We need a heavy-lift cargo drone for a hire firm: a quadcopter that folds up for the road. Their customers carry tools, seed, cable and relief goods to places a truck can't reach. It has to lift 50 kg in a sling and stay up for 15 minutes with it. Hire units get dropped, rained on and put away dirty by people who have had an hour's training. So anything that breaks should come off with hand tools in a depot, and it must refuse to arm if something that folds isn't locked.

It works outdoors in rain and dust, from -20 to 50 °C. Folded, it has to go into a space in their vans 1.2 m long, 1.1 m wide and 1.1 m high, standing on its own feet. Without cargo but ready to fly it may weigh 70 kg at most, because two people lift it in. No battery may weigh more than 12 kg. Setting it up and changing batteries must need no tools, and a battery put in the wrong way round must not latch. The cargo is dropped by remote. It must stay on if the power fails, and the attachment should stand twice the cargo's weight for gusts and hard pulls.

We'll build about 100 a year. This is a working tool at a professional price: the firm pays for uptime, but not for show. We have a general machine shop with an assembly bench, and the usual local suppliers for sheet metal, welding, castings, mouldings, printed parts, composites, rubber, wiring, circuit boards and finishing.

---

**What the lift asks of each rotor**

I aim for 54.5 kg empty, but adding up the parts gives about 62 kg, so I size for the heavier figure. With cargo that is 112 kg, so each rotor holds 112 × 9.81 / 4 = 275 N in hover. For control and gusts I want double, 550 N, and every arm joint has to take that. The hook's case is 50 kg at 2 g, or 980 N. A 2 g landing at full mass puts about 550 N on each leg.

**Large propellers, because the batteries have a weight limit**

With 56 inch propellers, loaded hover draws about 220 A at 66.6 V, or 14.7 kW. Fifteen minutes takes 3.7 kWh. Two 10 kg packs hold 4.0 kWh.

Hover power rises as the diameter falls. With 40 inch propellers it would be 14.7 × 56/40 = 20.6 kW and 5.1 kWh, which at the same energy density means two packs of 12.9 kg. That breaks the 12 kg limit. Twelve cells in series instead of 18 would raise the current by half and the cable loss 2.25 times.

The rotor axes stand 1,740 mm apart across and 1,661 lengthwise, which leaves 239 mm between the 1,422 mm discs at the closest.

**Direct drive and its heat**

Hover takes 20 N m a rotor and full thrust about 40. A 138 x 30 outer-rotor motor gives 22.5 N m rated and 40 peak, so it needs no reducer. Hover uses 89 % of the rating, and full thrust uses all of the peak. The shaft runs in two 6004 bearings, and a lock nut under the lower one carries the lift.

The speed controller sits under its motor, on a finned lid in the downwash. It sheds 73 W through 0.044 m². At an assumed 40 W/m²K the lid runs 42 K over the air, or 92 °C on a 50 °C day. The controller's maker has to confirm that, or the fins must grow.

**Arms that pass each other**

Arms that unplug would leave loose pieces and put the power connectors through every set-up. Arms that fold on upright pins collide: the pins of one side are about 707 mm apart lengthwise and each arm is 780 mm long, so both want the same space.

I lean the pins 20 degrees, opposite ways front and rear. Over a 122 degree fold the front rotors drop 246 mm and the rear ones rise 246 mm, so one arm lies under the other. Rubber-lined clips on the rails hold the tubes.

The tube is carbon, 50 x 46. At the socket's mouth it sees 550 × 0.677 = 372 N m. With a section modulus of 3,480 mm³ that is 107 MPa, which the tube's maker has to guarantee. The fork's seat takes 550 × 0.802 = 441 N m. Its four screws are turned 20 degrees with the pin, so they lie 28 and 15 mm above and below the middle. The worst one takes 441 × 0.028 / (2 × (0.028² + 0.015²)) = 6.1 kN, under the 11.7 kN preload of a class 10.9 M6 at 70 % of proof.

**A latch to hold against thrust**

The leaning pins have a price: thrust tries to fold the rear arms. The moment is 550 × 0.78 × sin 20° = 147 N m, and motor torque can add 38. Over the 82 mm from pin to latch that is about 2.3 kN. Thrust also bends the closed joint upward with 550 × 0.762 × cos 20° = 394 N m; what this asks of pin and latch has to be worked out.

A threaded collar would hold it, but a switch can't tell whether a collar is tight. I use an eye bolt with a cam lever that passes centre by 7 degrees. Four disc springs set the pull at 3.2 kN and take up wear. A safety pin keeps the lever down, and a proximity switch under its foot closes only past centre. Without that signal the aircraft won't arm.

The fork, socket and lever are 7075, milled. The hinge pin is 12 mm 42CrMo4 in composite bushes. The cam bears on a coated stainless saddle, so the aluminium socket doesn't wear.

**Frame and cargo**

A welded frame would lose its temper beside the hinges and pull their seats out of line. Instead, sawn 60 x 40 x 2 boxes of 6061 are bonded and screwed to four milled 7075 corner blocks in a jig. Each block carries a hinge and a leg, and a 40 mm slot in it passes the cables.

The cargo beam is 3 mm sheet 5052 folded into a channel between the rails. At 980 N it sees 980 × 0.298 / 4 = 73 N m in the middle, about 21 MPa. At each end the floor alone carries 490 N over the 9 mm where the side flanges stop short: 490 × 9 / 93 = 47 MPa at most. At the hook's screws, with the load spread at 45 degrees, it sees 490 × 25.5 / 121 = 103 MPa; 5052-H32 yields at 160. The bought hook has a self-locking worm, so it holds without power. Its jaw has no lip and the ring slides off.

The skids are bent 30 x 2 tube in milled sockets, tied by 18 mm crossbars. Their feet reach out past the legs and rest on the ground to 405 mm fore and aft of the middle. With the packs out and both rear arms folded, I estimate the centre of mass 293 mm forward of the middle and 613 mm up. Feet that rest only to 335 mm would let it tip on a slope of 42 in 613, or 4 degrees; these hold to 112 in 613, or 10 degrees.

**Batteries for people in a hurry**

The packs drop into folded sheet cages between tapered guides. A 20 mm post enters a notch in the pack. A pack that is the wrong way round stands on the post, too high for the two turn buttons. Power contacts lie 8 mm down narrow slots, and the data tongue closes last.

**Processes at 100 a year**

Milling, turning, sawing, laser and brake suit the metal, since they need no moulds or dies of their own. The covers, pod shrouds and battery guides are large or repeated, so they are moulded, with draft. Only the nose shell and the top covers need a slide in the tool; the tail shell's four small vents are drilled. Clips, clamps and pod caps are sintered in PA12. Gaskets and foam are cut on the laser.

**Cables through the hinge**

Each arm carries two power leads and a signal cable inside the tube. Five loose turns hold about 300 mm of slack, more than folding takes. A split insert grips the leads at the hinge.

Each pack feeds two copper bars at its own end, under a guard and a clear cover, and a tie pair joins the ends. Two converters give 12 V. Either one alone keeps the radio link, the motor cut and the cargo release alive.

**Assembly and depot repair**

The frame is bonded first. Forks, decks with their boards, landing gear and battery bays follow. Arms are built on the bench and pinned on, then come covers, blades and packs.

To change a pod, take off its cap and shroud, loosen two clamp screws and draw one cross bolt. The pod pulls 190 mm out, which brings its plugs to the fingers. A skid, with its two legs, comes off with six bolts at the top, once the top covers are off and its two clamps are freed from the crossbars. The foam glued over the bolts is then renewed.

**Check against the brief**

- 50 kg lift: met on paper, at 89 % of rated motor torque; the bending at the arms' pins and latches has to be worked out, and thrust and motor heat tested.
- 15 minutes loaded: missed with cold or aged packs, else to be tested. On paper a steady hover at 20 °C with fresh packs just reaches it, using 92 % of the energy, or 96 % in thinner air at 50 °C. I expect cold or aged packs to fall short.
- Van space: met, at about 1.07 x 0.91 x 0.95 m of 1.2 x 1.1 x 1.1, with the blades folded in.
- 70 kg: met by either mass figure as drawn; to be confirmed on the scales. Packs of 12 kg bring 62 kg to 66, and whether the parachute, blade latches and longer stators stay within the last 4 kg is still to be checked.
- 12 kg a battery: met, 10 kg; the larger packs will use the whole limit and have to be weighed.
- No tools for set-up or batteries: met, with levers, ring pins and turn buttons.
- Wrong-way battery, remote drop, cargo held without power: met by the 20 mm post, the radio link and the worm, whose grip in vibration is to be tested.
- Arming lock: met for the arms; missed for the blades, which have no lock or switch and swing out as the rotors spin up.
- Twice the cargo's weight: met for a straight pull, with the hook at its full rating of 100 kg; slanting pulls pry on the beam's floor and have to be worked out, then tested.
- Rain, dust, -20 to 50 °C: to be tested, the controllers' cooling first.
- Drops: not shown; the height has to be agreed with the hire firm, and legs and arms worked out for it.
- Depot repair with hand tools: met for arms, pods, blades, skids and covers; missed for the frame, whose rails and corner blocks are bonded.
- Cost: not costed. The cover moulds at this volume are the item to watch.

The model has some weak spots. Losing one rotor loses the aircraft. Only about 1 N m of friction at each pivot holds the folded blades, so they must be strapped to the tubes for the road. With the packs out and both arms of one end folded, I estimate that it tips on a 10 degree slope, so on steep ground the crew must fold one side or a diagonal pair at a time. The hire firm has to say how steep its sites are; longer feet would still fit the van.

These changes aren't in the model yet, and all four points hold up its release:

1. Fit a parachute with its own trigger for a lost rotor, and test the height it needs.
2. Latch each blade open, with a sensor that blocks arming until it is; how to read it on the rotor has to be worked out.
3. Enlarge the packs to 12 kg, with denser cells that hold 6.0 kWh in all, and warm them in the cold. At the 70 kg limit, hover then takes 14.7 × (120/112)^1.5 / 4 = 4.1 kWh, or 4.3 at 50 °C, and 95 % of the motors' rating, full thrust is 1.9 times hover (double takes 43 N m, so a longer stator), and packs worn to 80 % with a tenth kept to land on need 4.3 / (0.8 × 0.9) = 6.0 kWh when new; whether such cells can feed full thrust, and at what capacity they are retired, has to be tested.
4. Ask the hire firm whether it accepts the bonded frame as one spare.

design.py (build123d, millimetres) builds the pieces and their assembly, and ends with product, the parts list, where each made piece names the folder of its shop programs. Its other words: bodies: what moves as one, the first standing still; joins: how the copies of a body hold; joints: a tree, each at 0 in the pose drawn; stops: copies that meet at the end of a range; followers: pushed along until they touch; cables: drawn only; order: each copy with the way it comes from, and how far; show: about six seconds of the product at work; yearly: how many are made in a year; spec: the ratings, loads, sizes and flows of such a product; drives: what moves each axis; tools: tool points with their payload; balances: it walks, flies, swims or balances. Part 1 of 4:

FILE: design.py
"""Heavy-lift folding cargo quadcopter: 50 kg of payload, four folding arms, 56 inch folding propellers, two 18-cell packs."""
import math
from functools import cache

from build123d import *


# ---------------------------------------------------------------- sizes
# Layout. The nose points to -y.
FRAME_Z = 555  # middle of the rails and axis of the open arms
ARM_ROOT = (231, 383)  # the arm's axis abreast of its hinge pin
ARM_ANGLE = 35  # from the cross axis
ARM_L = 780  # hinge to rotor axis
ROLL = 20  # lean of the hinge pins: the front arms drop as they fold, the rear ones rise
FOLD = 122
CORNERS = {"front right": (1, -1), "front left": (-1, -1), "rear left": (-1, 1), "rear right": (1, 1)}
ROTOR_PARKED = (49, -49, 45, -46)  # each propeller's angle from +x
CLEAR = {3: 3.4, 4: 4.5, 5: 5.5, 6: 6.6, 8: 9}
PITCH = {3: 0.5, 4: 0.7, 5: 0.8, 6: 1, 8: 1.25}
TAP_DRILL = {3: 2.5, 4: 3.3, 5: 4.2, 6: 5, 8: 6.8}
LEAD_IN, DRAFT, SHUT_OFF = 0.5, 1, 4  # the last is the lean of faces on which a mould's halves shut
FITTED = 5.1  # the close holes of the arms' cross bolts, which set each rotor upright within 0.4 degrees

# Centre frame
BOX_W, BOX_H, BOX_WALL, BOX_R = 40, 60, 2, 2.5  # stock 60 x 40 x 2 box section
RAIL_X, MEMBER_Y = 170, 350
RAIL_L, MEMBER_L = 616, 272
RIVET_HOLE, RIVET_HEAD = 7, 1  # M5 blind rivet nuts
BLOCK_H, BLOCK_SLOT, BLOCK_WEB, BLOCK_FACE = 68, 40, 6, 36  # the slot is the cable way
TONGUE_L, RAIL_TONGUE, MEMBER_TONGUE = 44, (12, 34), (11, 24, 37)  # screws, from the shoulder
TONGUE_PLAY, TONGUE_LEAD = 0.3, 1.5  # bond line: epoxy takes up the box section's tolerance, and cures in the frame's jig before the screws are torqued
BLOCK_SINK = 8  # depth of the pockets and of the leg bolts' counterbores
BLOCK_SLEEVE = (CLEAR[6], 11, BLOCK_SLOT)  # steel sleeves, bedded in the frame's epoxy, carry the leg bolts' 7 kN across the cable way, which closes by 0.02
WHIP_AT, WHIP_L = (-4, -43), 140  # whip antenna, from the corner block's origin
BEAM_W, BEAM_H, BEAM_T = 80, 48, 3
BEAM_SCREWS = [(y, z) for y in (-22, 22) for z in (-9, 13)]
HOOK_SCREWS = [(x, y) for x in (-24, 24) for y in (-13, 13)]  # cargo mount, four M8
HOOK_PIVOT, HOOK_OPEN = (-20, 0, -92), 70
GROMMET_HOLE, HOOK_LEAD_HOLE = 30, 10

# Arm hinge: x along the open arm, y toward the side it folds to, z along the pin
PIVOT, PIN_D, PIN_PLAY, BUSH_D, BUSH_L, BUSH_FLANGE = (0, 38), 12, 0.05, 14, 12, 20  # the play is before plating
MATE_X, FORK_BACK = 18, -22
FORK_H, FORK_SIDE, FORK_GAP, FORK_THROAT = 68, 30, 46, 26.5
FORK_SCREWS = [(y, z) for y in (-19, 19) for z in (-23, 23)]
CABLE_BORE, SPIGOT_D, SPIGOT_L, LANE = 24, 30, 3, 7  # the leads pass one over the other, a lane apart
DOWEL_Y, DOWEL_L, DOWEL_SLIP = -21, 16, 6.02  # it clocks the fork on its corner block
KNUCKLE_R, KNUCKLE_H = 11, 43.8
HEAD_END, SOCKET_END, BARREL_R, BARREL_FLAT = 42, 103, 28.5, 4
TUBE_D, TUBE_BORE, TUBE_GRIP, TUBE_THROAT = 50, 46, 80, 32
EAR_TOP, EAR_HALF, EAR_SCREW, SLIT, SAW_D = 39, 10, 32, 2, 63
SOCKET_SCREWS, SOCKET_BOLT = (72, 93), 56
HEAD_POCKET, HEAD_RIB = (16, 13, 2), 3  # three in a row over and under the socket's head
# Latch: a swing link on the fork, and a cam lever that passes centre in a saddle behind two lugs of the socket. Four disc springs under the link's nut
# give 3.2 kN at 0.6 mm; full thrust and torque ask 2.3 kN to keep a rear arm from folding. The lever shuts and opens with 60 to 80 N at its tip
LINK_PIN, LEVER_PIN, SAFETY_PIN = (4, -44), (50, -44), (96.5, -36)
LINK_L, LINK_EYE, LINK_T, LINK_SLOT, LINK_EARS, LINK_PIN_HOLE = 70, 14, 7, 7.4, 30, 5.98
LINK_OPEN, LINK_SWING = 26, (32, 43)  # clear of the arm, and with its lever on the nose's or the tail's cover
LINK_SLEEVE, LINK_WASHER = (6.2, 7, 31), 0.7  # the sleeve keeps the open lever at the link's end, and the wave washer keeps the link where it is put
CAM_R, CAM_THROW, PAST_CENTRE, LEVER_OPEN = 11.5, 3.5, 7, 80
SADDLE_X, SADDLE_Y, SADDLE_R, SADDLE_SCREWS = (30, 36), (-50.5, -35), 16, [(-38.5, z) for z in (-11, 11)]
LEVER_W, LEVER_TAIL_W, LEVER_TIP, TRUNNION_D, SAFETY_GRIP, SAFETY_HOLE, LUG_LEAD = 36, 14, 165, 14, 29.4, 5.2, 2.5
LEVER_BUSH = (TRUNNION_D, 16, 10)
LEVER_BRIDGE = 2.1  # the bridge over the slot meets the link's sleeve when the lever is open
NUT_ROOM, NUT_FLOOR, NUT_SEAT, NUT_SEAT_W, LINK_HOLE = (36, 15), -7.5, 5, 14.6, 6.2  # the room takes the nut's socket spanner
LINK_SPRING, LINK_SPRINGS = (6.4, 14, 1.5, 1.75), 4  # bore, outside, thickness and fitted height
SWITCH_X, SWITCH_D, SWITCH_L, SWITCH_GAP = 87, 6.5, 16, 0.6  # under the lever's foot, which comes within its 2 mm only past centre

# Motor pod: origin on the tube's axis under the rotor, x outward
POD_END, MOUNT_END = -154, -150
BAY = (-70, 62, 38)  # controller bay: from x, to x, half width
BAY_Z, BAY_WALL, BAY_ROOF = (-29, 26), 3.5, 6
MOUNT_SCREWS, MOUNT_BOLT, CAP_SCREWS = (-140, -119), -100, [(-92, -5.5), (-92, 5.5)]
LID_SCREWS = [(x, s * y) for x, y in ((-63, 31.5), (51, 27)) for s in (-1, 1)]
SHROUD_SCREWS = [(x, y) for x in (-42, 26) for y in (-32.5, 32.5)]
ESC_SIZE, ESC_X, ESC_SCREWS = (98, 48, 27), 1, [(x, y) for x in (-38, 36) for y in (-12, 12)]
ESC_OUTLET = (20, 36)  # its leads leave here and lie back over it, so that the lid can hang on them
PHASE_X, PHASE_Y, PHASE_PIN, PHASE_SLOT = 46, (-8.5, 0, 8.5), (6, 14), (29, 11)  # the controller's pins enter the motor's socket as the lid goes on
PHASE_SCREWS, PHASE_FLANGE = [(PHASE_X, y) for y in (-19, 19)], (48, 16, 5)
GASKET_T, GASKET_GAP, LID_T = 1, 0.8, 4
TUBE_SEAL_T, TUBE_SEAL_GAP, POD_LEADS = 3, 2.4, [(-5.5, 7), (5.5, 7), (0, 12.5)]  # two power leads and the signal lead, over the cross bolt
PLUG_X, PLUG, POD_PLUGS, HOLDER_T = -225, (12, 55), [(-8, 1), (8, 1), (0, 14)], 15  # the pod's plugs lie in the tube's end
PLUG_PULL = 190  # so far drawn off, the pod leaves the plugs free between itself and the tube, and 110 mm for the fingers
COIL_X, COIL_R, COIL_PITCH, COIL_TURNS, COIL_EASE = 140, 19, 68, 5, 14  # the arm's leads lie coiled in the tube, and pay out 300 mm
FIN_X, FIN_T, FIN_PITCH, FIN_COUNT, FIN_TIP = (-68, 45), 1.2, 4.8, 12, -48.5  # 0.044 m2: at 40 W/m2 K, the controller's 73 W in loaded hover take the sink 42 K over the air
FIN_FIELD, PAD_X, ESC_WELL = FIN_PITCH * (FIN_COUNT - 1) + FIN_T, (-54, 40), 6  # the controller's screws lie in wells between the fins
SHROUD_WALL, SHROUD_DRAFT, SHROUD_BELT, SHROUD_RIM, COLLAR_D, COLLAR_TOP, CAP_TOP = 2, 0.6, 16, 30, 142, 52, 68
TROUGH = [(-40, 54), (-96, 42), (POD_END, 36)]  # half plan at the belt, where the shroud is widest
SHROUD_ROWS = [(-40, [(68, 24), (52, 43), (-72, 43), (-104, 27), (-160, 22)]),  # the facets of its underside
               (-18, [(80, 28), (58, 56), (-60, 56), (-98, 44), (-160, 37)]),
               (SHROUD_BELT, [(86, 30), (60, 74), (-52, 74), (-96, 50), (-160, 42)])]
HEEL_X, HEEL = -118, (44, 6)  # the round pad under the tube
KEY_HOLE = 8  # in the seam between shroud and cap, abreast of the mount's first clamp screw
BUMPER, BUMPER_Z = [(82, 22), (56, 33)], (-40, -18, 30)  # half plan; heights of its heel, chin and top
# Motor, 138 x 30 outer rotor: loaded hover asks 275 N and 20 N m of each, of 22.5 rated
STATOR_D, STATOR_BORE, STATOR_Z, STATOR_H, SLOTS, POLES = 138, 100, 60, 30, 36, 42
MAGNET_BORE, MAGNET_D, MAGNET_Z, MAGNET_H = 139.2, 146, STATOR_Z - 1, STATOR_H + 2
STATOR_SEAT, WINDOW_Z = 20, 56  # length of the hub's seat for the stator, floor of its cooling windows
HUB_D, HUB_BORE, HUB_PCD, HUB_BOSS, HUB_TOP, HUB_SPOKES = 74, 52, 63, 50, 90, 6
BEARING, BEARING_Z, BEARING_SHOULDER = (20, 42, 12), (48, 78), 37  # 6004
JOURNAL_D, HOUSING_D = BEARING[0] + 0.005, BEARING[1] - 0.02  # k5 and N7; the outer rings go in with retaining compound for 175 C, as the hot hub lets go of them
BELL_D, BELL_Z, BELL_FLOOR, BELL_TOP, BELL_BOSS, BELL_VENTS = 150, 55, 98, 101, 105, 6
BELL_SEAM = (92, 93)  # a groove under the vents
BELL_VENT = (10, 30, 7)  # into the rim, along it, down
FLANGE_D, FLANGE_T, PILOT_D, PROP_PCD, SHAFT_THREAD, SHAFT_END = 48, 7, 16, 36, 16, 30.5
# Propeller, 56 x 20 inch
PROP_R, BLADE_PIVOT, BLADE_Z, ROOT_R, ROOT_T, SLEEVE_D, WASHER_T = 711, 45, 122, 17, 12, 12, 1
BLADE_PLAY, BLADE_SPRING, SPRING_WELL = 0.1, (12.2, 25, 0.7, 1.2), (25.4, 1)  # a disc spring under the root gives the pivot 1 N m of friction
PROP_HUB_T, TOP_PLATE_T, POST_AT, POST_D = 8.5, 8, 23.5, 7
# from the pivot, chord, pitch angle, thickness, rise, share of the chord ahead of the pivot's line
BLADE_ROWS = [(34, 30, 0, 10, 0, 0.5), (48, 39, 5, 11, 0, 0.45), (68, 62, 13, 11, 0, 0.38), (92, 88, 20, 11, 2, 0.33), (130, 100, 21, 10, 5, 0.32),
              (200, 100, 18, 9, 10, 0.32), (300, 92, 13.5, 8, 13, 0.32), (400, 81, 10.5, 6.5, 11, 0.32), (500, 68, 8.5, 5.5, 4, 0.3), (580, 56, 7.5, 4.5, -6, 0.24),
              (635, 45, 7, 3.5, -17, 0.12), (PROP_R - BLADE_PIVOT, 34, 7, 2.5, -26, -0.05)]

# Landing gear
SKID_D, SKID_WALL, SKID_BEND, SKID_X, SPLAY, SKID_PLAY = 30, 2, 60, 275, 10, 0.1
LEG_Y, KNEE_UP, FOOT_Y, ARCH = 360, 170, (500, 250), (130, 102)  # in the skid's own plane; the feet rest on the ground out to 405, against tipping while the arms are folded
LEG_SOCKET_L, LEG_SEAT, LEG_SOCKET_OUT, LEG_SOCKET_IN = 52, 9, 19, (24, 44)
LEG_BOLTS = [(-28, -4), (4, 28), (-29, 29)]  # from the top of the leg
LEG_SCREW_Z = (-22, -40)
BAR_Z, BAR_D, BAR_WALL, BAR_START, BAR_SCREW = 265, 18, 1.5, 20, 42
TEE_SCREWS, TEE_WEB = [(27, 19), (21, -19)], 10
RADAR, RADAR_UP, RADAR_BACK = (62, 22, 68), 8, 18
COMPASS_UP = 34  # behind the radar, 250 mm from the nearest power lead
RADAR_SCREWS, CRADLE_SCREWS = [(x, RADAR_UP + z) for x in (-37, 37) for z in (-34, 34)], [(-14, 17), (14, 17)]

BAY_Y, PACK, PACK_LID = 227, (260, 170, 255), 5
CAGE, CAGE_Z, CAGE_T, CAGE_FLANGE = (336, 194, 120), 380, 1.5, 22
CAGE_TAB, CAGE_SCREW_X, CAGE_SCREWS = (-33, 92), 180, (-18, 80)  # along y, from the bay's middle toward the cargo beam
HEX_AF, HEX_PITCH, HEX_ROWS = 26, 43, [(25, 6), (62, 7), (99, 6)]  # height over the floor, count
SIDE_WINDOW, SIDE_WINDOWS = (30, 27), [(y, z) for y in (-63, -21, 21, 63) for z in (30, 70)] + [(y, 110) for y in (-11, 29, 69)]
FLOOR_WINDOW, FLOOR_PITCH, FLOOR_COUNT, WINDOW_R = (36, 28), (52, 43), (6, 4), 2
GUIDE_L, GUIDE_TOP, GUIDE_SCREWS, PACK_RIB, PACK_PLAY = 156, 9, (-28, 28), (8, 30), 1
GUIDE_LEAD, PACK_LEAD, RIB_POINT = 2, 6, (6, 30)  # chamfers, and the taper at the foot of the pack's ribs: they catch a pack that hangs 10 mm aside
PACK_KEY_AT, PACK_KEY = (104, 76), (12, 20)  # a post on the cage's floor enters a notch in the pack; a pack that is the wrong way round stands on it and can't be latched
GUIDE_SKIRT, GUIDE_WALL, GUIDE_FLOOR, GUIDE_RIBS = 56, 3, 3.5, (19.5, 38, 58, 76)
LATCH_X, LATCH_T, LATCH_W, LATCH_OPEN, LATCH_PEG = -12, 5.4, 16, 90, 6
DETENT_R, PLUNGER, PLUNGER_HOLE, BALL_D, DIMPLE = 14, (6, 7), 5.95, 5, 0.7  # a sprung ball keeps each turn button shut or open, against 10 N at its tab
PLUG_W, PLUG_SCREWS, PLUG_BLADE, CONTACT, CONTACT_AT = 88, [(-34, -5), (34, -5)], (18, 3), (21, 6, 22), (14, 7.5)
DATA_X, DATA_TONGUE, DATA_CONTACT, DATA_SINK = 35, (8, 2), (10, 5, 8), 5  # six ways: CAN high, low and ground, interlock out and back, wake; they close last and open first
CONTACT_SINK, CONTACT_FLOAT, SOCKET_SEAL = 8, 2, (4, 2.8)  # the contacts float out of a finger's reach, under a foam seal (free, squeezed)
# An arm clip keeps a folded arm with about 380 N dry and 230 N wet
CLIP_Y, CLIP_W, CLIP_JAW, CLIP_WALL, CLIP_RIB, CLIP_FOOT, CLIP_SCREWS = 205, 32, 9, 3.5, 2.5, (62, 46, 6), (-24, 24)
LINER_T, LINER_R, LINER_WRAP = 8, 24.7, 240
JAW_SLOT, JAW_SLOT_PITCH = (8, 5, 10), 7.4

# Covers, drawn at the nose; the tail's are turned half round
COVER_WALL, SEAM_Z, SEAM_GAP, SEAM_GASKET, COVER_BACK = 2.5, 585, 1.2, (5, 1.5), -332
COVER_PLAN = [(106, -528), (168, -488), (189, -428), (189, COVER_BACK)]
CREASE_Z, CHIN_Z, BELLY_Z, TUCK = 560, 510, 518, (13, 11, 6, 4)  # the walls tuck in under the crease
# y, half width and height of the trough, inner and outer edge and height of the ears, start and height of the shoulder, height of the edge
ROOF_ROWS = [(-532, 70, 610, 84, 104, 611, 132, 603, 598), (-470, 60, 623, 80, 114, 634, 142, 609, 604),
             (-390, 54, 629, 78, 122, 650, 147, 616, 610), (-326, 54, 621, 78, 122, 642, 147, 617, 611)]
LEDGE_ROWS = [(-503, 128, 604), (-500, 130, 614), (-470, 145, 619), (-390, 146, 627), (-344, 146, 624), (-341, 146, 612)]  # y, outer edge and height of the ledge beside each ear
COVER_STEP = (596, 1)  # height and depth of the step that runs round over the seam
COVER_SCREWS, COVER_SCREW_Z = [(s * x, y) for x, y in ((104, -503), (160, -450)) for s in (-1, 1)], 588
CHIMNEY_D, CHIMNEY_TOP, WELL_D = 7, 575, 8.6  # hollow posts in the shells, and wells over them in the covers
GRILLE_COUNT, GRILLE_PITCH, GRILLE_W, GRILLE_Z = 10, 19, 11, (518, 554)
BAFFLE_T, BAFFLE_TOP = (2.2, 1.3), 560  # a wall between the front posts: rain that passes the grille meets it and drains, and only air goes over it
BAFFLE_DRAINS = [(x, -508) for x in (-78, 78)]
CAMERA_Z, CAMERA_SCREWS, LENS_D, BEZEL_T, LAMP_Y, LAMP_SCREWS = 572, [(-14, -7), (14, -7)], 12, 7, -488, (-50, 50)
RADAR_LEAD, LAMP_LEAD = (-38, -441), (66, -498)
GNSS_AT, GNSS_Z, GNSS, GNSS_STUD = [(x, -392) for x in (167, -167)], 617.5, (36, 45), (12, 9)
BREATHER_UP, RECESS_Y, VENT_D, CHEEK_VENT = 19, -504, 2.5, (135, -507, 552)
DRAINS, FOAM_T, STRIP_T, SIDE_SEAL_T, SQUEEZE = [(x, -376) for x in (-78, 78)], 2, 6, 10, 2  # foam closes the covers against the frame
# Equipment under the covers; the tail's deck is turned over, so that both hubs are on the right
DECK_T, DECK_PLAN = 3, [(132, -334), (132, -462), (84, -495)]
DECK_Z = FRAME_Z - BOX_H / 2
BELLY_SCREWS = [(x, y) for x in (-77, 77) for y in (-402, -468)]
# Two ribs brace each deck to the top of its end member, so that with its covers and equipment it rings at about 180 Hz, well above the blades' 77 Hz at full thrust
RIB_X, RIB_T, RIB_L, RIB_SCREWS, RIB_BOLT_Z = 67, 10, 103, (13, 52, 92), 51  # lengths from the rivet nut's head, heights over the deck
RIB_PROFILE = [(0, 0), (RIB_L, 0), (RIB_L, 12, 3), (23, 17, 6), (8, 44, 6), (8, 58, 2), (0, 58)]
TRAY_POSTS, TRAY_T, POST_H, DAMPER_H = [(x, y) for x in (-50, 50) for y in (-380, -472)], 2, 35, 15
TRAY_BUFFERS, BUFFER = [(x, y) for x in (-50, 50) for y in (-13, 13)], (10, 3)  # over the power board: the tray sags 1.7 mm, and after 3.7 more lands on the bus cover
PCB_T, PCB_R, PCB_HOLE, HUB_POST, POWER_POST = 1.6, 3, 3.2, 12, 20
POWER_PCB, POWER_AT, HUB_PCB, HUB_AT, PCB_EDGE = (120, 72), (0, -423), (52, 84), (101, -418), 4.5
CONVERTER_AT, RADIO_AT, CONTROLLER_AT = (-102, -420), (0, -474), (0, -427)
CONVERTER, RADIO, CONTROLLER, LAMP, COMPASS = (40, 64, 18), (84, 34, 14), (104, 54, 26), (144, 26, 8), (34, 20, 10)
# On the power board: two bus bars (plus, minus), each with M6 studs for the left pod and the tie, the pack, and the right pod
BUS_BAR, BUS_AT, BUS_STUDS, BUS_SCREWS, STUD_L = (96, 14, 4), ((9, 10), (-9, -10)), (-40, 0, 40), (-20, 20), 20
LUG_SPACER = (6.4, 12, 4)  # it lifts the pack's minus lug over the plus bar
# The bus guard walls the poles off from each other and keeps the pack's lugs from turning; its cover shuts it over the studs
GUARD_H, GUARD_WALL, GUARD_DIVIDER, GUARD_FOOT, GUARD_PLAY, GUARD_COVER_T = 21, 1.5, 2, 3, 0.5, 2
GUARD_Y, GUARD_SIDE, GUARD_CHANNEL, GUARD_SCREWS = 19.5, (-34, 52), 25, [(x, 0) for x in (-58.5, 58.5)]  # its sides' outside and ends, and the channels' end
LUGS = {"Pack lug": (10, 2, 10, 26), "Tie lug": (8.5, 1.6, 17, 31), "Pod lug": (6.5, 1.4, 10, 22)}  # barrel's diameter, palm's thickness, barrel from and to
CONVERTER_PLUG, CONVERTER_PLUG_H = (-32, -27), 11
HUB_SOCKETS = {"arm 1": (-16, -1), "pack": (0, -1), "arm 2": (16, -1), "flight controller": (-11, -12), "trunk": (12.5, -12),
               "converter": (-16, -24), "radio": (2.7, -23), "hook": (16.5, -22.6), "radar": (-9, -35), "lamp": (5, -35)}
HUB_SOCKET_H = 9.8
UNIT_SCREWS, CONTROLLER_SCREWS = [(-12, 0), (12, 0)], [(x, y) for x in (-40, 40) for y in (-18, 18)]

# ---------------------------------------------------------------- helpers
UP, DOWN = (Align.CENTER, Align.CENTER, Align.MIN), (Align.CENTER, Align.CENTER, Align.MAX)
CUT, KEEP = Mode.SUBTRACT, Mode.INTERSECT


def sin(a):
    return math.sin(math.radians(a))


def cos(a):
    return math.cos(math.radians(a))


def tan(a):
    return math.tan(math.radians(a))


def polar(r, a):
    return r * cos(a), r * sin(a)


def circle_of(pcd, count, first=45):
    return [polar(pcd / 2, first + k * 360 / count) for k in range(count)]


def at(x, y, z, up=(0, 0, 1)):
    """A place whose z axis points along up."""
    return Location(Plane((x, y, z), x_dir=(0, 1, 0) if abs(Vector(up).normalized().X) > 0.99 else Vector(1, 0, 0).project_to_plane(Plane((0, 0, 0), z_dir=up)), z_dir=up))


def way(place, direction=(0, 0, 1)):
    return (place * Pos(*direction)).position - place.position


def point(place, *p):
    return (place * Pos(*p)).position


def face_of(corners):
    """A face from corners (arrive, middle, leave) that are joined by straight lines."""
    edges = []
    for (a, middle, b), (c, _, _) in zip(corners, corners[1:] + corners[:1]):
        if (b - a).length > 1e-6:
            edges.append(Edge.make_three_point_arc(a, middle, b))
        if (c - b).length > 1e-6:
            edges.append(Edge.make_line(b, c))
    face = Face(Wire(edges))
    return face if face.normal_at().Z > 0 else -face


def outline(points):
    """A polygon through (x, y) or (x, y, corner radius)."""
    corners = []
    for before, here, after in zip(points[-1:] + points[:-1], points, points[1:] + points[:1]):
        p, r = Vector(here[:2]), here[2] if len(here) > 2 else 0
        u, v = (Vector(before[:2]) - p).normalized(), (Vector(after[:2]) - p).normalized()
        half = u.get_angle(v) / 2
        corners.append((p + u * r / tan(half), p + (u + v).normalized() * (r / sin(half) - r), p + v * r / tan(half)) if r else (p, p, p))
    return face_of(corners)


def belt(wheels):
    """The outline that a belt takes round circles (x, y, radius), given anticlockwise."""
    runs = [math.degrees(math.atan2(b[1] - a[1], b[0] - a[0]) - math.acos((a[2] - b[2]) / math.dist(a[:2], b[:2]))) for a, b in zip(wheels, wheels[1:] + wheels[:1])]
    return face_of([tuple(Vector(x, y) + Vector(polar(r, a + (b - a) % 360 * share)) for share in (0, 0.5, 1)) for (x, y, r), a, b in zip(wheels, runs[-1:] + runs, runs)])


def both_sides(half):
    """A half outline and its mirror image in x."""
    return half + [(-p[0], *p[1:]) for p in half[::-1]]


def both_flanks(half):
    """A half outline and its mirror image in y."""
    return half + [(p[0], -p[1], *p[2:]) for p in half[::-1]]


def inset(points, by):
    """An anticlockwise polygon with each side moved in; side k arrives at corner k."""
    by = by if isinstance(by, (list, tuple)) else [by] * len(points)
    normals = [Vector(a[1] - b[1], b[0] - a[0]).normalized() for a, b in zip(points[-1:] + points, points)]
    out = []
    for p, m, n, d, e in zip(points, normals, normals[1:] + normals[:1], by, [*by[1:], by[0]]):
        det = m.X * n.Y - m.Y * n.X
        out.append((p[0] + (d * n.Y - e * m.Y) / det, p[1] + (e * m.X - d * n.X) / det))
    return out


def holes(places, d, depth):
    """Holes down each place's z axis."""
    with Locations(*places):
        Cylinder(d / 2, depth, align=DOWN, mode=CUT)


def tapped(places, m, depth):
    """Blind threads, with the tap drill two pitches deeper."""
    holes(places, m, depth)
    holes(places, TAP_DRILL[m], depth + 2 * PITCH[m])


def lead_in(places, d):
    with Locations(*places):
        Cone(d / 2 - LEAD_IN, d / 2 + LEAD_IN, 2 * LEAD_IN, align=DOWN, mode=CUT)


def block(x, y, z, mode=Mode.ADD):
    """A box between two x, two y and two z."""
    with Locations((sum(x) / 2, sum(y) / 2, sum(z) / 2)):
        Box(abs(x[1] - x[0]), abs(y[1] - y[0]), abs(z[1] - z[0]), mode=mode)


def posts(places, d, height):
    with Locations(*places):
        Cylinder(d / 2, height, align=UP)


def drafted(places, d, height, draft=DRAFT, mode=Mode.ADD):
    """Cones up each place's z axis, d across at the foot; a negative draft widens them."""
    with Locations(*places):
        Cone(d / 2, d / 2 - height * tan(draft), height, align=UP, mode=mode)


def through_rows(rows, mode=Mode.ADD):
    """A faceted solid through polygons, each at its height."""
    loft([Plane.XY.offset(z) * outline(points) for z, points in rows], ruled=True, mode=mode)


def span(size, middle=0):
    return middle - size / 2, middle + size / 2


def level(z, points, up=(0, 0, 1)):
    return [at(x, y, z, up) for x, y in points]


def raised(places, by):
    return [place * Pos(0, 0, by) for place in places]


def shifted(points, by):
    return [(x + by[0], y + by[1]) for x, y in points]


def turned(profile):
    """A piece turned from its half section (radius, z)."""
    with BuildPart() as piece:
        with BuildSketch(Plane.XZ):
            add(outline(profile))
        revolve(axis=Axis.Z)
    return piece.part


def ring(bore, d, length):
    return turned([(bore / 2, 0), (d / 2, 0), (d / 2, length), (bore / 2, length)])


def disc_spring(bore, d, t, height):
    """As fitted; it stands on its rim."""
    return turned([(bore / 2, height - t), (d / 2, 0), (d / 2, t), (bore / 2, height)])


def slit_to_rim(holes_at, headings, width=0.4):
    """Cuts from holes outward, by which a seal goes over leads that have their plugs on."""
    with Locations(*(Pos(*p) * Rot(0, 0, a) for p, a in zip(holes_at, headings))):
        Box(TUBE_D, width, TUBE_D, align=(Align.MIN, Align.CENTER, Align.CENTER), mode=CUT)


def other_hand(piece):
    with BuildPart() as left:
        add(piece)
        mirror(about=Plane.YZ, mode=Mode.REPLACE)
    return left.part


X, Y, Z = Vector(1, 0, 0), Vector(0, 1, 0), Vector(0, 0, 1)


# ---------------------------------------------------------------- frames of reference
def arm_frame(sx, sy):
    return Location(Plane((sx * ARM_ROOT[0], sy * ARM_ROOT[1], FRAME_Z), x_dir=(sx * cos(ARM_ANGLE), sy * sin(ARM_ANGLE), 0), z_dir=Z))


ARMS = [arm_frame(*c) for c in CORNERS.values()]
HINGES = [arm * Rot(-sx * ROLL + (180 if sx == sy else 0), 0, 0) for arm, (sx, sy) in zip(ARMS, CORNERS.values())]
TUBES = [arm * Rot(180 if sx == sy else 0, 0, 0) for arm, (sx, sy) in zip(ARMS, CORNERS.values())]
UPRIGHT = [1 if way(h).Z > 0 else -1 for h in HINGES]  # pins go in from above
FOLDED = [h * Pos(*PIVOT) * Rot(0, 0, FOLD) * Pos(*PIVOT).inverse() for h in HINGES]
PODS = [arm * Pos(ARM_L, 0, 0) for arm in ARMS]
ROTORS = [Pos(pod.position) * Rot(0, 0, a) for pod, a in zip(PODS, ROTOR_PARKED)]
BLADES = [rotor * Rot(0, 0, a) * Pos(BLADE_PIVOT, 0, BLADE_Z) for rotor in ROTORS for a in (0, 180)]
BLOCKS = [Pos(sx * RAIL_X, sy * MEMBER_Y, FRAME_Z) * Rot(180 if sy > 0 else 0, 0, 0) for sx, sy in CORNERS.values()]
ENDS = [Rot(0, 0, 0), Rot(0, 0, 180)]  # nose and tail; right and left
RAILS = [side * Pos(RAIL_X, 0, FRAME_Z) for side in ENDS]
MEMBERS = [end * Pos(0, -MEMBER_Y, FRAME_Z) for end in ENDS]
BAYS = [end * Pos(0, -BAY_Y, CAGE_Z) for end in ENDS]
GUIDES = [end * Pos(0, -BAY_Y, FRAME_Z + BOX_H / 2) * side * Pos(RAIL_X, 0, 0) for end in ENDS for side in ENDS]
CLIPS = [Pos(sx * (RAIL_X + BOX_W / 2), sy * CLIP_Y, FRAME_Z) * Rot(180 if sy > 0 else 0, 0, 0) for sx, sy in CORNERS.values()]
HOOK = Pos(0, 0, FRAME_Z + BOX_H / 2 - BEAM_T)

LEG_Z = FRAME_Z - BLOCK_H / 2
LEG_X = SKID_X - (LEG_Z - SKID_D / 2) * tan(SPLAY)
LEG_LEAN = math.degrees(math.atan(math.sqrt(2) * tan(SPLAY)))  # the legs splay and rake alike
RAKE = math.degrees(math.atan(sin(SPLAY)))
LEG_IN_PLAN = Rot(0, 0, -45) * Rot(0, -LEG_LEAN, 0)
LEG_TOPS = [Pos(sx * LEG_X, sy * LEG_Y, LEG_Z) * Rot(0, 0, -90 * k) for k, (sx, sy) in enumerate(CORNERS.values())]
LEGS = [top * LEG_IN_PLAN for top in LEG_TOPS]
SKIDS = [side * Location(Plane((SKID_X, 0, SKID_D / 2), x_dir=Y, z_dir=(cos(SPLAY), 0, sin(SPLAY)))) for side in ENDS]
BAR_X, BAR_Y = (top + (LEG_Z - BAR_Z) * tan(SPLAY) for top in (LEG_X, LEG_Y))
TEES = [Location(Plane((sx * BAR_X, sy * BAR_Y, BAR_Z), x_dir=(-sx, 0, 0), z_dir=(0, -sy * sin(SPLAY), cos(SPLAY)))) for sx, sy in CORNERS.values()]
BARS = [end * Pos(0, -BAR_Y, BAR_Z) * Rot(-SPLAY, 0, 0) for end in ENDS]
RADAR_PLACE = Pos(0, -BAR_Y, BAR_Z)

# ---------------------------------------------------------------- centre frame
BLOCK_FORK = BLOCKS[0].inverse() * HINGES[0] * Pos(FORK_BACK, 0, 0)  # the fork's seat on a right-hand corner block
RAIL_SHOULDER, MEMBER_SHOULDER = MEMBER_Y - RAIL_L / 2, MEMBER_L / 2 - RAIL_X
BLOCK_BOLTS = shifted(LEG_BOLTS, (LEG_X - RAIL_X, MEMBER_Y - LEG_Y))
SLEEVED_BOLTS = [(x, y) for x, y in BLOCK_BOLTS if x < BLOCK_WEB]
TONGUE = (BOX_W - 2 * (BOX_WALL + TONGUE_PLAY), BOX_H - 2 * (BOX_WALL + TONGUE_PLAY), 2)
RAIL_SCREWS = [at(0, e * (RAIL_L / 2 - s), up * BOX_H / 2, Z * up) for e in (-1, 1) for s in RAIL_TONGUE for up in (1, -1)]
MEMBER_SCREWS, DECK_SCREWS = ([at(e * (MEMBER_L / 2 - s), 0, up * BOX_H / 2, Z * up) for e in (-1, 1) for s in MEMBER_TONGUE] for up in (1, -1))
CAGE_NUTS = [at(CAGE_SCREW_X - RAIL_X, e * (BAY_Y - y), -BOX_H / 2, -Z) for e in (-1, 1) for y in CAGE_SCREWS]
GUIDE_NUTS = [at(0, e * BAY_Y + y, BOX_H / 2) for e in (-1, 1) for y in GUIDE_SCREWS]
CLIP_NUTS = [at(BOX_W / 2, e * CLIP_Y + y, 0, X) for e in (-1, 1) for y in CLIP_SCREWS]
RIB_NUTS = [at(x, -BOX_W / 2, RIB_BOLT_Z - BOX_H / 2, -Y) for x in (-RIB_X, RIB_X)]
BEAM_NUTS = [at(-BOX_W / 2, y, z, -X) for y, z in BEAM_SCREWS]
RAIL_NUTS = CAGE_NUTS + GUIDE_NUTS + CLIP_NUTS + BEAM_NUTS
HOOK_LEAD = at(-BOX_W / 2, 0, 0, -X)
MEMBER_NUTS = [at(x, BOX_W / 2, z, Y) for x, z in PLUG_SCREWS] + RIB_NUTS


def box_section():
    with BuildSketch() as section:
        RectangleRounded(BOX_W, BOX_H, BOX_R)
        RectangleRounded(BOX_W - 2 * BOX_WALL, BOX_H - 2 * BOX_WALL, BOX_R - BOX_WALL, mode=CUT)
    return section.sketch


def make_side_rail():
    with BuildPart() as rail:
        extrude(Plane.XZ * box_section(), RAIL_L / 2, both=True)
        holes(RAIL_SCREWS, CLEAR[6], 2 * BOX_WALL)
        holes(RAIL_NUTS, RIVET_HOLE, 2 * BOX_WALL)
        holes([HOOK_LEAD], HOOK_LEAD_HOLE, 2 * BOX_WALL)
    return rail.part


def make_end_member():
    with BuildPart() as member:
        extrude(Plane.YZ * box_section(), MEMBER_L / 2, both=True)
        holes(MEMBER_SCREWS + DECK_SCREWS, CLEAR[6], 2 * BOX_WALL)
        holes(MEMBER_NUTS, RIVET_HOLE, 2 * BOX_WALL)
        holes([at(0, BOX_W / 2, 0, Y)], GROMMET_HOLE, BOX_W)
    return member.part


def block_plan():
    middle, across = BLOCK_FORK.position, Vector(sin(ARM_ANGLE), cos(ARM_ANGLE)) * BLOCK_FACE
    front, back = middle - across, middle + across
    return [(front.X, front.Y), (back.X, back.Y), (BOX_W / 2, RAIL_SHOULDER), (-BOX_W / 2, RAIL_SHOULDER),
            (MEMBER_SHOULDER, BOX_W / 2), (MEMBER_SHOULDER, -BOX_W / 2), (-12, front.Y)]


@cache
def make_corner_block_right():
    w, h, r = TONGUE
    with BuildPart() as corner:
        with BuildSketch():
            add(outline(block_plan()))
        extrude(amount=BLOCK_H / 2, both=True)
        with BuildSketch(Plane.XZ.offset(-RAIL_SHOULDER), Plane.YZ.offset(MEMBER_SHOULDER)):
            RectangleRounded(w, h, r)
        extrude(amount=-TONGUE_L)
        chamfer(corner.faces().sort_by(Axis.Y)[-1].edges() + corner.faces().sort_by(Axis.X)[0].edges(), TONGUE_LEAD)
        block((-100, BLOCK_WEB), (-100, 100), span(BLOCK_SLOT), CUT)
        for up in (1, -1):
            tongues = [(0, RAIL_SHOULDER + s) for s in RAIL_TONGUE] + [(MEMBER_SHOULDER - s, 0) for s in MEMBER_TONGUE]
            holes(level(up * h / 2, tongues, Z * up), 6, h / 2)
            holes(level(up * BLOCK_H / 2, [WHIP_AT], Z * up), 6, BLOCK_H / 2)
            with BuildSketch(Plane.XY.offset(up * BLOCK_H / 2)):  # lightening pocket
                add(outline([(-28, -6, 4.5), (-3, -6, 4.5), (-3, -34, 4.5), (14, -34, 4.5), (27, -12, 4.5), (27, 10, 4.5), (-28, 10, 4.5)]))
            extrude(amount=-up * BLOCK_SINK, mode=CUT)
            holes(level(up * BLOCK_H / 2, BLOCK_BOLTS, Z * up), 11, BLOCK_SINK)
        holes(level(BLOCK_H / 2, BLOCK_BOLTS), CLEAR[6], BLOCK_H)
        seat = BLOCK_FORK * at(0, 0, 0, X)
        holes([seat], CABLE_BORE, 60)
        holes([seat], SPIGOT_D, SPIGOT_L + 1)
        lead_in([seat], SPIGOT_D)
        holes([BLOCK_FORK * at(0, DOWEL_Y, 0, X)], DOWEL_SLIP, 42)
        tapped([BLOCK_FORK * at(0, y, z, X) for y, z in FORK_SCREWS], 6, 14)
    return corner.part


def make_corner_block_left():
    return other_hand(make_corner_block_right())


def make_block_sleeve():
    return ring(*BLOCK_SLEEVE)


def bent_wall(half, height, t, flange=0):
    """Section of a wall folded up from a floor at z = 0, its outside at half; the inside radius is one thickness."""
    top = [(half, height - t, t), (half + flange, height - t), (half + flange, height), (half - t, height, 2 * t)] if flange else [(half, height), (half - t, height)]
    return outline([(half - 4 * t, 0), (half, 0, 2 * t), *top, (half - t, t, t), (half - 4 * t, t)])


BEAM_L = 2 * (RAIL_X - BOX_W / 2 - RIVET_HEAD)


def make_cargo_beam():
    """Drawn with its flanges up; it is fitted with them down."""
    t = BEAM_T
    with BuildPart() as beam:
        Box(BEAM_L - 4 * t, BEAM_W - 4 * t, t, align=UP)
        for a in (0, 180):
            extrude(Rot(0, 0, a) * (Plane.XZ * bent_wall(BEAM_L / 2, BEAM_H, t)), BEAM_W / 2 - 3 * t, both=True)
            extrude(Rot(0, 0, a) * (Plane.YZ * bent_wall(BEAM_W / 2, BEAM_H, t)), BEAM_L / 2 - 3 * t, both=True)
            holes([Rot(0, 0, a) * at(BEAM_L / 2, y, BOX_H / 2 - z, X) for y, z in BEAM_SCREWS], CLEAR[5], t)
            holes([Rot(0, 0, a) * at(BEAM_L / 2, 0, BOX_H / 2, X)], HOOK_LEAD_HOLE, t)
        holes(level(t, HOOK_SCREWS), CLEAR[8], t)
    return beam.part


def make_release_hook_case():
    with BuildPart() as case:
        block(span(70), span(44), (-76, 0))
        fillet(case.edges().filter_by(Axis.Z), 5)
        block((-34, -6), span(26), (-104, -76))
        block((-34, -6), span(12.4), (-104, -76), CUT)
        block((22, 34), span(12), (-107.5, -76))  # the keeper, which closes the eye
        posts([at(HOOK_PIVOT[0], -13, HOOK_PIVOT[2], Y)], 8, 26)
        holes(level(0, HOOK_SCREWS), 8, 16)
    return case.part


def make_release_hook_jaw():
    """A load beam without a lip: shut, it rises 10 degrees toward the keeper; open, it falls 60, and the sling slides off."""
    with BuildPart() as jaw:
        with BuildSketch(Plane.XZ):
            add(outline([(-10, 10, 9), (-10, -34, 16), (30, -34, 40), (54, -24, 5), (54, -16), (10, -24, 8), (10, 10, 9)]))
            Circle(4.05, mode=CUT)
        extrude(amount=6, both=True)
    return jaw.part


# ---------------------------------------------------------------- arm hinge and latch
CAM = tuple(p - d for p, d in zip(LEVER_PIN, polar(CAM_THROW, PAST_CENTRE)))
SOCKET_FLAT = -29  # the side that the lever lies on
LINK_FLOOR, LINK_GAP = LINK_PIN[1] + LINK_EYE / 2 + 1, (-LINK_T / 2 - 0.02, LINK_T / 2 + LINK_WASHER)  # the fork's slot
LINK_STOP, LEVER_STOP = LINK_PIN[1] + LINK_SLEEVE[1] / 2 + 0.05, SOCKET_FLAT - 0.95  # floors of the socket's two slots
LUG_TOP = SAFETY_PIN[1] - 6.5
SWITCH = at(SWITCH_X, LEVER_STOP - 0.05 + SWITCH_GAP, 0, -Y)


def make_hinge_fork():
    with BuildPart() as fork:
        with BuildSketch():
            add(belt([(FORK_BACK, -FORK_SIDE, 0), (*LINK_PIN, 8), (MATE_X, -FORK_SIDE - 4, 0), (MATE_X, FORK_THROAT, 0), (*PIVOT, 13), (FORK_BACK, FORK_SIDE, 0)]))
        extrude(amount=FORK_H / 2, both=True)
        with BuildSketch(Plane.YZ):
            add(outline(both_flanks([(60, FORK_GAP / 2), (60, FORK_H / 2), (-FORK_SIDE, FORK_H / 2, 8), (-FORK_SIDE, LINK_EARS / 2), (-60, LINK_EARS / 2)])))
        extrude(amount=40, both=True, mode=KEEP)
        block((-40, 40), (FORK_THROAT, 60), span(FORK_GAP), CUT)
        block((-40, 40), (-60, LINK_FLOOR), LINK_GAP, CUT)
        posts([at(FORK_BACK, 0, 0, -X)], SPIGOT_D - 0.04, SPIGOT_L)
        holes([at(MATE_X, 0, 0, X)], CABLE_BORE, 50)
        lead_in([at(MATE_X, 0, 0, X)], CABLE_BORE)
        holes([at(MATE_X, DOWEL_Y, 0, X)], LINK_PIN_HOLE, 50)
        holes([at(MATE_X, y, z, X) for y, z in FORK_SCREWS], CLEAR[6], 50)
        holes([at(MATE_X, y, z, X) for y, z in FORK_SCREWS], 11, 7)
        holes([at(*PIVOT, FORK_H / 2)], PIN_D, FORK_H)
        holes([at(*LINK_PIN, FORK_H / 2)], LINK_PIN_HOLE, FORK_H)
        lead_in([at(*PIVOT, s * FORK_H / 2, Z * s) for s in (1, -1)], PIN_D)
        lead_in([at(*LINK_PIN, s * LINK_EARS / 2, Z * s) for s in (1, -1)], LINK_PIN_HOLE)
    return fork.part


def barrel_wheels(*corners):
    return [(sx * BARREL_FLAT, sy * BARREL_FLAT, BARREL_R - BARREL_FLAT) for sx, sy in corners]


def saw_cut(start, end, floor):
    """What a slitting saw takes out as it runs along x from start to end, with its rim at y = floor."""
    return belt([(start, floor + SAW_D / 2, SAW_D / 2), (end, floor + SAW_D / 2, SAW_D / 2)])


SLIT_FLOOR, SOCKET_SLIT, MOUNT_SLIT = 22, 78, -128

def make_arm_socket():
    lug_y, lug_x, slot = SADDLE_Y[0], SAFETY_PIN[0] + LUG_TOP - SAFETY_PIN[1], (LEVER_TAIL_W + 1) / 2
    with BuildPart() as socket:
        with BuildSketch(Plane.YZ.offset(HEAD_END)):  # barrel, with the clamp's ears and the back for the lever
            add(belt([(EAR_TOP - 2, 2 - EAR_HALF, 2), (EAR_TOP - 2, EAR_HALF - 2, 2), *barrel_wheels((1, 1), (-1, 1)), (-44, 9, 2), (-44, -9, 2), *barrel_wheels((-1, -1), (1, -1))]))
        extrude(amount=SOCKET_END - HEAD_END)
        with BuildSketch(Plane.YZ.offset(MATE_X)):  # head
            RectangleRounded(-2 * SOCKET_FLAT, FORK_H - 4, 3)
        extrude(amount=HEAD_END - MATE_X)
        block((MATE_X, HEAD_END), (lug_y, -20), span(LEVER_W))
        with BuildSketch():  # knuckle
            add(belt([(*PIVOT, KNUCKLE_R), (MATE_X, PIVOT[1] - KNUCKLE_R, 0), (HEAD_END, PIVOT[1] - KNUCKLE_R, 0), (HEAD_END, EAR_TOP, 0)]))
            add(outline([(MATE_X, 15), (HEAD_END, 15), (HEAD_END, 30), (MATE_X, 30)]))
        extrude(amount=KNUCKLE_H / 2, both=True)
        with BuildSketch():  # room for the lever, between the saddle's seat and the safety pin's lugs
            add(outline([(SADDLE_X[0], -60), (SOCKET_END + 9, -60), (SOCKET_END + 9, LUG_TOP), (lug_x, LUG_TOP, 6), (lug_x, SOCKET_FLAT, 5.5), (SADDLE_X[0], SOCKET_FLAT, 5.5)]))
        extrude(amount=FORK_H, both=True, mode=CUT)
        for up in (1, -1):
            block((70, SOCKET_END), (-60, SOCKET_FLAT), (up * SAFETY_GRIP / 2, up * 40), CUT)
            with BuildSketch(Plane.XY.offset(up * (FORK_H / 2 - 2))):
                with Locations(((MATE_X + HEAD_END) / 2, 0)), GridLocations(0, HEAD_POCKET[1] + HEAD_RIB, 1, 3):
                    RectangleRounded(*HEAD_POCKET[:2], 3.5)
            extrude(amount=-up * HEAD_POCKET[2], mode=CUT)
        block((0, 50), (-60, LINK_STOP), span(LINK_SLOT), CUT)
        block((70, SOCKET_END), (-60, LEVER_STOP), span(2 * slot), CUT)
        with BuildSketch(Plane.YZ.offset(SOCKET_END)):  # the lugs' flare, which steers the lever's tail in
            add(outline(both_flanks([(LUG_TOP + LUG_LEAD, slot), (LUG_TOP - 1, slot + LUG_LEAD + 1)])))
        extrude(amount=-20, mode=CUT)
        holes([at(MATE_X, y, z, -X) for y, z in SADDLE_SCREWS], CLEAR[3], SADDLE_X[0] - MATE_X)
        holes([at(MATE_X, y, z, -X) for y, z in SADDLE_SCREWS], 6, 5)
        holes(raised([SWITCH], 5), SWITCH_D + 0.1, 15)
        holes([at(SOCKET_END, 0, 0, X)], TUBE_D, TUBE_GRIP)
        lead_in([at(SOCKET_END, 0, 0, X)], TUBE_D)
        holes([at(SOCKET_END, 0, 0, X)], TUBE_THROAT, SOCKET_END - MATE_X)
        lead_in([at(MATE_X, 0, 0, -X)], TUBE_THROAT)
        extrude(saw_cut(SOCKET_SLIT, SOCKET_END + SAW_D, SLIT_FLOOR), SLIT / 2, both=True, mode=CUT)
        holes([at(x, EAR_SCREW, 30) for x in SOCKET_SCREWS], 10, 30 - EAR_HALF)
        holes([at(x, EAR_SCREW, 30) for x in SOCKET_SCREWS], CLEAR[5], 30)
        holes([at(x, EAR_SCREW, 0) for x in SOCKET_SCREWS], 5, 30)
        holes([at(SOCKET_BOLT, 0, 40)], FITTED, 80)
        holes([at(*SAFETY_PIN, 20)], SAFETY_HOLE, 40)
        holes([at(*PIVOT, 30)], BUSH_D, 60)
        lead_in([at(*PIVOT, s * KNUCKLE_H / 2, Z * s) for s in (1, -1)], BUSH_D)
    return socket.part


def make_cam_saddle():
    """It cradles the cam, so that this turns in place and can't roll out; toward the socket its face is eased."""
    (back, lip), (outer, inner) = SADDLE_X, SADDLE_Y
    with BuildPart() as saddle:
        with BuildSketch():
            add(outline([(back, inner), (back, outer), (lip, outer), (lip, LEVER_PIN[1]), (lip + 3, inner)]))
            with Locations(CAM):
                Circle(CAM_R, mode=CUT)
            with BuildSketch(mode=CUT):
                with Locations((CAM[0] - CAM_R + SADDLE_R, LEVER_PIN[1])):
                    Circle(SADDLE_R)
                    Rectangle(2 * SADDLE_R, SADDLE_R, align=(Align.CENTER, Align.MIN), mode=KEEP)
        extrude(amount=LEVER_W / 2, both=True)
        block((0, 50), (-60, LINK_STOP + 0.3), span(LINK_SLOT), CUT)
        holes([at(back, y, z, -X) for y, z in SADDLE_SCREWS], 3, 12)
    return saddle.part


PIN_HEAD, PIN_FLATS, PIN_THREAD, PIN_PITCH, PIN_END = (18, 4), 15, 10, 1.5, -FORK_H - 16
PIN_R, PIN_NECK, PIN_RELIEF = (PIN_D - PIN_PLAY) / 2, 7.8, (0.5 - FORK_H, -2.5 - FORK_H)
HINGE_PIN_PROFILE = [(0, PIN_HEAD[1]), (PIN_HEAD[0] / 2 - LEAD_IN, PIN_HEAD[1]), (PIN_HEAD[0] / 2, PIN_HEAD[1] - LEAD_IN), (PIN_HEAD[0] / 2, 0), (PIN_R, 0),
                     (PIN_R, PIN_RELIEF[0] + LEAD_IN), (PIN_R - LEAD_IN, PIN_RELIEF[0]), (PIN_NECK / 2, PIN_RELIEF[0]), (PIN_NECK / 2, PIN_RELIEF[1]),
                     (PIN_THREAD / 2, PIN_RELIEF[1]), (PIN_THREAD / 2, PIN_END + 1.1), (PIN_NECK / 2, PIN_END), (0, PIN_END)]


def make_hinge_pin():
    with BuildPart() as pin:
        add(turned(HINGE_PIN_PROFILE))
        for s in (1, -1):  # spanner flats
            block((s * PIN_FLATS / 2, s * PIN_HEAD[0]), span(20), (0, PIN_HEAD[1]), CUT)
    return pin.part


LEVER_TAPER = (70, 86)


def lever_side():
    return outline(both_flanks([(-20, LEVER_W / 2), (LEVER_TAPER[0] - LEVER_PIN[0], LEVER_W / 2), (LEVER_TAPER[1] - LEVER_PIN[0], LEVER_TAIL_W / 2, 12), (LEVER_TIP, LEVER_TAIL_W / 2)]))


def make_latch_lever():
    """Origin on the trunnion's axis."""
    with BuildPart() as lever:
        with BuildSketch():
            with Locations(Pos(*LEVER_PIN).inverse()):
                add(belt([(*CAM, CAM_R), (70, -46, 8.5)]))
                foot = LEVER_STOP - 0.05
                add(outline([(66, -37.5), (66, -54), (76, -54.8), (112, -45, 40), (LEVER_TIP - 16, -45, 20), (LEVER_TIP - 1.5, -51, 1.5), (LEVER_TIP, -47, 1.5), (LEVER_TIP - 15, -39.5, 20),
                             (SAFETY_PIN[0] + 10, -38, 5.5), (SAFETY_PIN[0] + 5, foot, 3), (SWITCH_X - 4.5, foot, 2), (SWITCH_X - 10, -37.5, 5.5)]))
        extrude(amount=LEVER_W / 2, both=True)
        extrude(Plane.XZ * lever_side(), 30, both=True, mode=KEEP)
        block((-20, LEVER_BRIDGE), span(60), span(LINK_SLOT), CUT)
        with BuildSketch(Plane.XZ.offset(-NUT_FLOOR)):
            with Locations(((NUT_ROOM[0] - NUT_ROOM[1]) / 2, 0)):
                SlotOverall(*NUT_ROOM)
        extrude(amount=-30, mode=CUT)
        holes([at(0, 0, LEVER_W / 2)], LEVER_BUSH[1], LEVER_W)
        holes([at(SAFETY_PIN[0] - LEVER_PIN[0], SAFETY_PIN[1] - LEVER_PIN[1], LEVER_W / 2)], SAFETY_HOLE, LEVER_W)
    return lever.part


TRUNNION_R = (TRUNNION_D - PIN_PLAY) / 2
TRUNNION_PROFILE = both_flanks([(0, LEVER_W / 2), (TRUNNION_R - LEAD_IN, LEVER_W / 2), (TRUNNION_R, LEVER_W / 2 - LEAD_IN)])


def make_latch_trunnion():
    """It slides on the link, between the sleeve and the disc springs."""
    with BuildPart() as trunnion:
        add(turned(TRUNNION_PROFILE))
        block((NUT_SEAT, TRUNNION_D), span(TRUNNION_D), span(NUT_SEAT_W), CUT)
        holes([at(NUT_SEAT, 0, 0, X)], LINK_HOLE, TRUNNION_D)
    return trunnion.part


def make_latch_link():
    """DIN 444 eye bolt"""
    with BuildPart() as link:
        Cylinder(LINK_EYE / 2, LINK_T)
        posts([at(0, 0, 0, X)], 6, LINK_L)
        Cylinder(3.03, LINK_T, mode=CUT)
    return link.part


def make_link_sleeve():
    return ring(*LINK_SLEEVE)


def make_safety_pin():
    with BuildPart() as pin:
        add(turned([(0, 7), (2.5, 7), (2.5, 2), (4, 2), (4, 0), (2.5, 0), (2.5, -35.2), (1.7, -36), (0, -36)]))
        with Locations(at(7, 0, 5.5)):
            Torus(8, 0.75)
    return pin.part


TUBE_START, TUBE_END = SOCKET_END - TUBE_GRIP, ARM_L + MOUNT_END + TUBE_GRIP - TUBE_SEAL_GAP


def make_arm_tube(roll):
    with BuildPart() as tube:
        with BuildSketch(Plane.YZ.offset(TUBE_START)):
            Circle(TUBE_D / 2)
            Circle(TUBE_BORE / 2, mode=CUT)
        extrude(amount=TUBE_END - TUBE_START)
        holes([Rot(roll, 0, 0) * at(SOCKET_BOLT, 0, TUBE_D), at(ARM_L + MOUNT_BOLT, TUBE_D, 0, Y)], FITTED, 2 * TUBE_D)
        holes([Rot(roll, 0, 0) * SWITCH], SWITCH_D + 0.5, 15)
    return tube.part


def clip_seat(k):
    """Where folded arm k lies in its clip: z along the tube, x out of the clip's mouth."""
    along = way(FOLDED[k], X)
    return Location(Plane(FOLDED[k].position + along * (CLIPS[k].position - FOLDED[k].position).dot(along), x_dir=way(FOLDED[k], -Y), z_dir=along))


@cache
def make_arm_clip_right():
    seat = CLIPS[0].inverse() * clip_seat(0)
    outer = LINER_R + LINER_T + CLIP_JAW
    (ax, ay, _), (bx, by, _) = (point(seat.inverse(), 3, 0, z) for z in (17, -17))
    root = sorted([(ax, ay), (bx, by)], key=lambda p: -p[1])
    bracket = belt([(*root[0], 0), (*root[1], 0), (-8, 0, 22)])
    with BuildPart() as clip:
        with BuildSketch(Plane(seat)):
            add(bracket)
            Circle(outer)
            Circle(LINER_R + LINER_T, mode=CUT)
            add(outline([(0, 0), polar(60, LINER_WRAP / 2 - 180), (60, 0), polar(60, 180 - LINER_WRAP / 2)]), mode=CUT)
        extrude(amount=CLIP_W / 2, both=True)
        for s in (1, -1):  # pockets between the ribs, on both sides of a web
            with BuildSketch(Plane(seat).offset(s * CLIP_RIB / 2)):
                add(bracket)
                offset(amount=-CLIP_WALL)
                Circle(outer, mode=CUT)
                with Locations(*[Vector(ax + bx, ay + by) * share / 2 for share in (0.53, 0.73)]):
                    Rectangle(CLIP_RIB, 60, rotation=math.degrees(math.atan2(ay + by, ax + bx)), mode=CUT)
            extrude(amount=s * CLIP_W, mode=CUT)
        with Locations(seat), PolarLocations(outer, 2, 180 - LINER_WRAP / 2 + 10, 2 * LINER_WRAP - 40), Locations(Rot(90, 0, 0)), GridLocations(0, JAW_SLOT_PITCH, 1, 4):  # a row of slots in each jaw's tip
            Box(*JAW_SLOT, mode=CUT)
        with BuildSketch(Plane.YZ):
            RectangleRounded(*CLIP_FOOT[:2], 6)
        extrude(amount=CLIP_FOOT[2])
        holes([at(CLIP_FOOT[2], y, 0, X) for y in CLIP_SCREWS], CLEAR[5], CLIP_FOOT[2])
        holes([at(0, y, 0, -X) for y in CLIP_SCREWS], 10.6, RIVET_HEAD)
    return clip.part


def make_arm_clip_left():
    return other_hand(make_arm_clip_right())


def make_clip_liner():
    with BuildPart() as liner:
        with BuildSketch(Plane.XZ):
            with Locations((LINER_R + LINER_T / 2, 0)):
                Rectangle(LINER_T, CLIP_W)
        revolve(axis=Axis.Z, revolution_arc=LINER_WRAP)
    return liner.part


# ---------------------------------------------------------------- motor pod
LID_TOP = BAY_Z[0] - GASKET_GAP
SHROUD_FLOOR = SHROUD_ROWS[0][0] + SHROUD_WALL


def bay_outline():
    return outline(both_flanks([(BAY[1], BAY[2], 18), (BAY[0], BAY[2], 3)]))


def bay_room():
    x0, x1, y = BAY[0] + BAY_WALL, BAY[1] - BAY_WALL, BAY[2] - BAY_WALL
    return outline(both_flanks([(x1, y - 22, 9), (x1 - 22, y, 9), (x0 + 15, y, 9), (x0, y - 15, 9)]))


def mount_barrel(grow=0):
    wheels = [(EAR_HALF - 1, EAR_TOP - 2, 2), (1 - EAR_HALF, EAR_TOP - 2, 2), *barrel_wheels((-1, 1), (-1, -1), (1, -1), (1, 1))]
    return belt([(y, z, r + grow) for y, z, r in wheels])


def phase_slot(play=0):
    with BuildSketch(Plane.XY.offset(BAY_Z[1])) as slot:
        with Locations((PHASE_X, 0)):
            SlotOverall(PHASE_SLOT[0] - play, PHASE_SLOT[1] - play, rotation=90)
    return slot.sketch


def make_motor_mount():
    with BuildPart() as mount:
        extrude(Plane.XY.offset(BAY_Z[0]) * bay_outline(), BAY_Z[1] - BAY_Z[0])
        extrude(Plane.YZ.offset(MOUNT_END) * mount_barrel(), BAY[0] - MOUNT_END)
        posts([at(0, 0, BAY_Z[1])], HUB_BORE - 0.15, 3)
        extrude(Plane.XY.offset(BAY_Z[0]) * bay_room(), BAY_Z[1] - BAY_ROOF - BAY_Z[0], mode=CUT)
        mouth = at(MOUNT_END, 0, 0, -X)
        holes([mouth], TUBE_D, TUBE_GRIP)
        lead_in([mouth], TUBE_D)
        holes([mouth], TUBE_THROAT, BAY[0] + 8 - MOUNT_END)
        extrude(Plane.XZ * saw_cut(MOUNT_END - SAW_D, MOUNT_SLIT, SLIT_FLOOR), SLIT / 2, both=True, mode=CUT)
        holes([at(x, 30, EAR_SCREW, Y) for x in MOUNT_SCREWS], 10, 30 - EAR_HALF)
        holes([at(x, 30, EAR_SCREW, Y) for x in MOUNT_SCREWS], CLEAR[5], 30)
        holes([at(x, 0, EAR_SCREW, Y) for x in MOUNT_SCREWS], 5, 30)
        holes([at(MOUNT_BOLT, 30, 0, Y)], FITTED, 60)
        holes(level(BAY_Z[1], circle_of(HUB_PCD, 4)), CLEAR[6], BAY_ROOF)
        extrude(phase_slot(), -BAY_ROOF, mode=CUT)
        holes(level(BAY_Z[1], PHASE_SCREWS), CLEAR[3], BAY_ROOF)
        tapped(level(BAY_Z[0], LID_SCREWS, -Z), 4, 9)
        tapped(level(EAR_TOP, CAP_SCREWS), 4, 8)
    return mount.part


def make_bay_gasket():
    with BuildPart() as gasket:
        with BuildSketch():
            add(bay_outline())
            add(bay_room(), mode=CUT)
        extrude(amount=GASKET_T)
        holes(level(GASKET_T, LID_SCREWS), CLEAR[4], GASKET_T)
    return gasket.part


def make_tube_seal():
    """The tube's end squeezes it, and it closes the controller's bay round the leads."""
    with BuildPart() as seal:
        Cylinder(TUBE_D / 2 - 0.2, TUBE_SEAL_T, align=UP)
        holes(level(TUBE_SEAL_T, POD_LEADS[:2]), 6.2, TUBE_SEAL_T)
        holes(level(TUBE_SEAL_T, POD_LEADS[2:]), 3.8, TUBE_SEAL_T)
        slit_to_rim(POD_LEADS, (180, 0, 90))
    return seal.part


def make_plug_holder():
    """It keeps the pod's plugs from rattling in the tube, and draws out with them."""
    with BuildPart() as holder:
        Cylinder(TUBE_BORE / 2 + 1, HOLDER_T, align=UP)
        holes(level(HOLDER_T, POD_PLUGS), PLUG[0] - 1, HOLDER_T)
    return holder.part
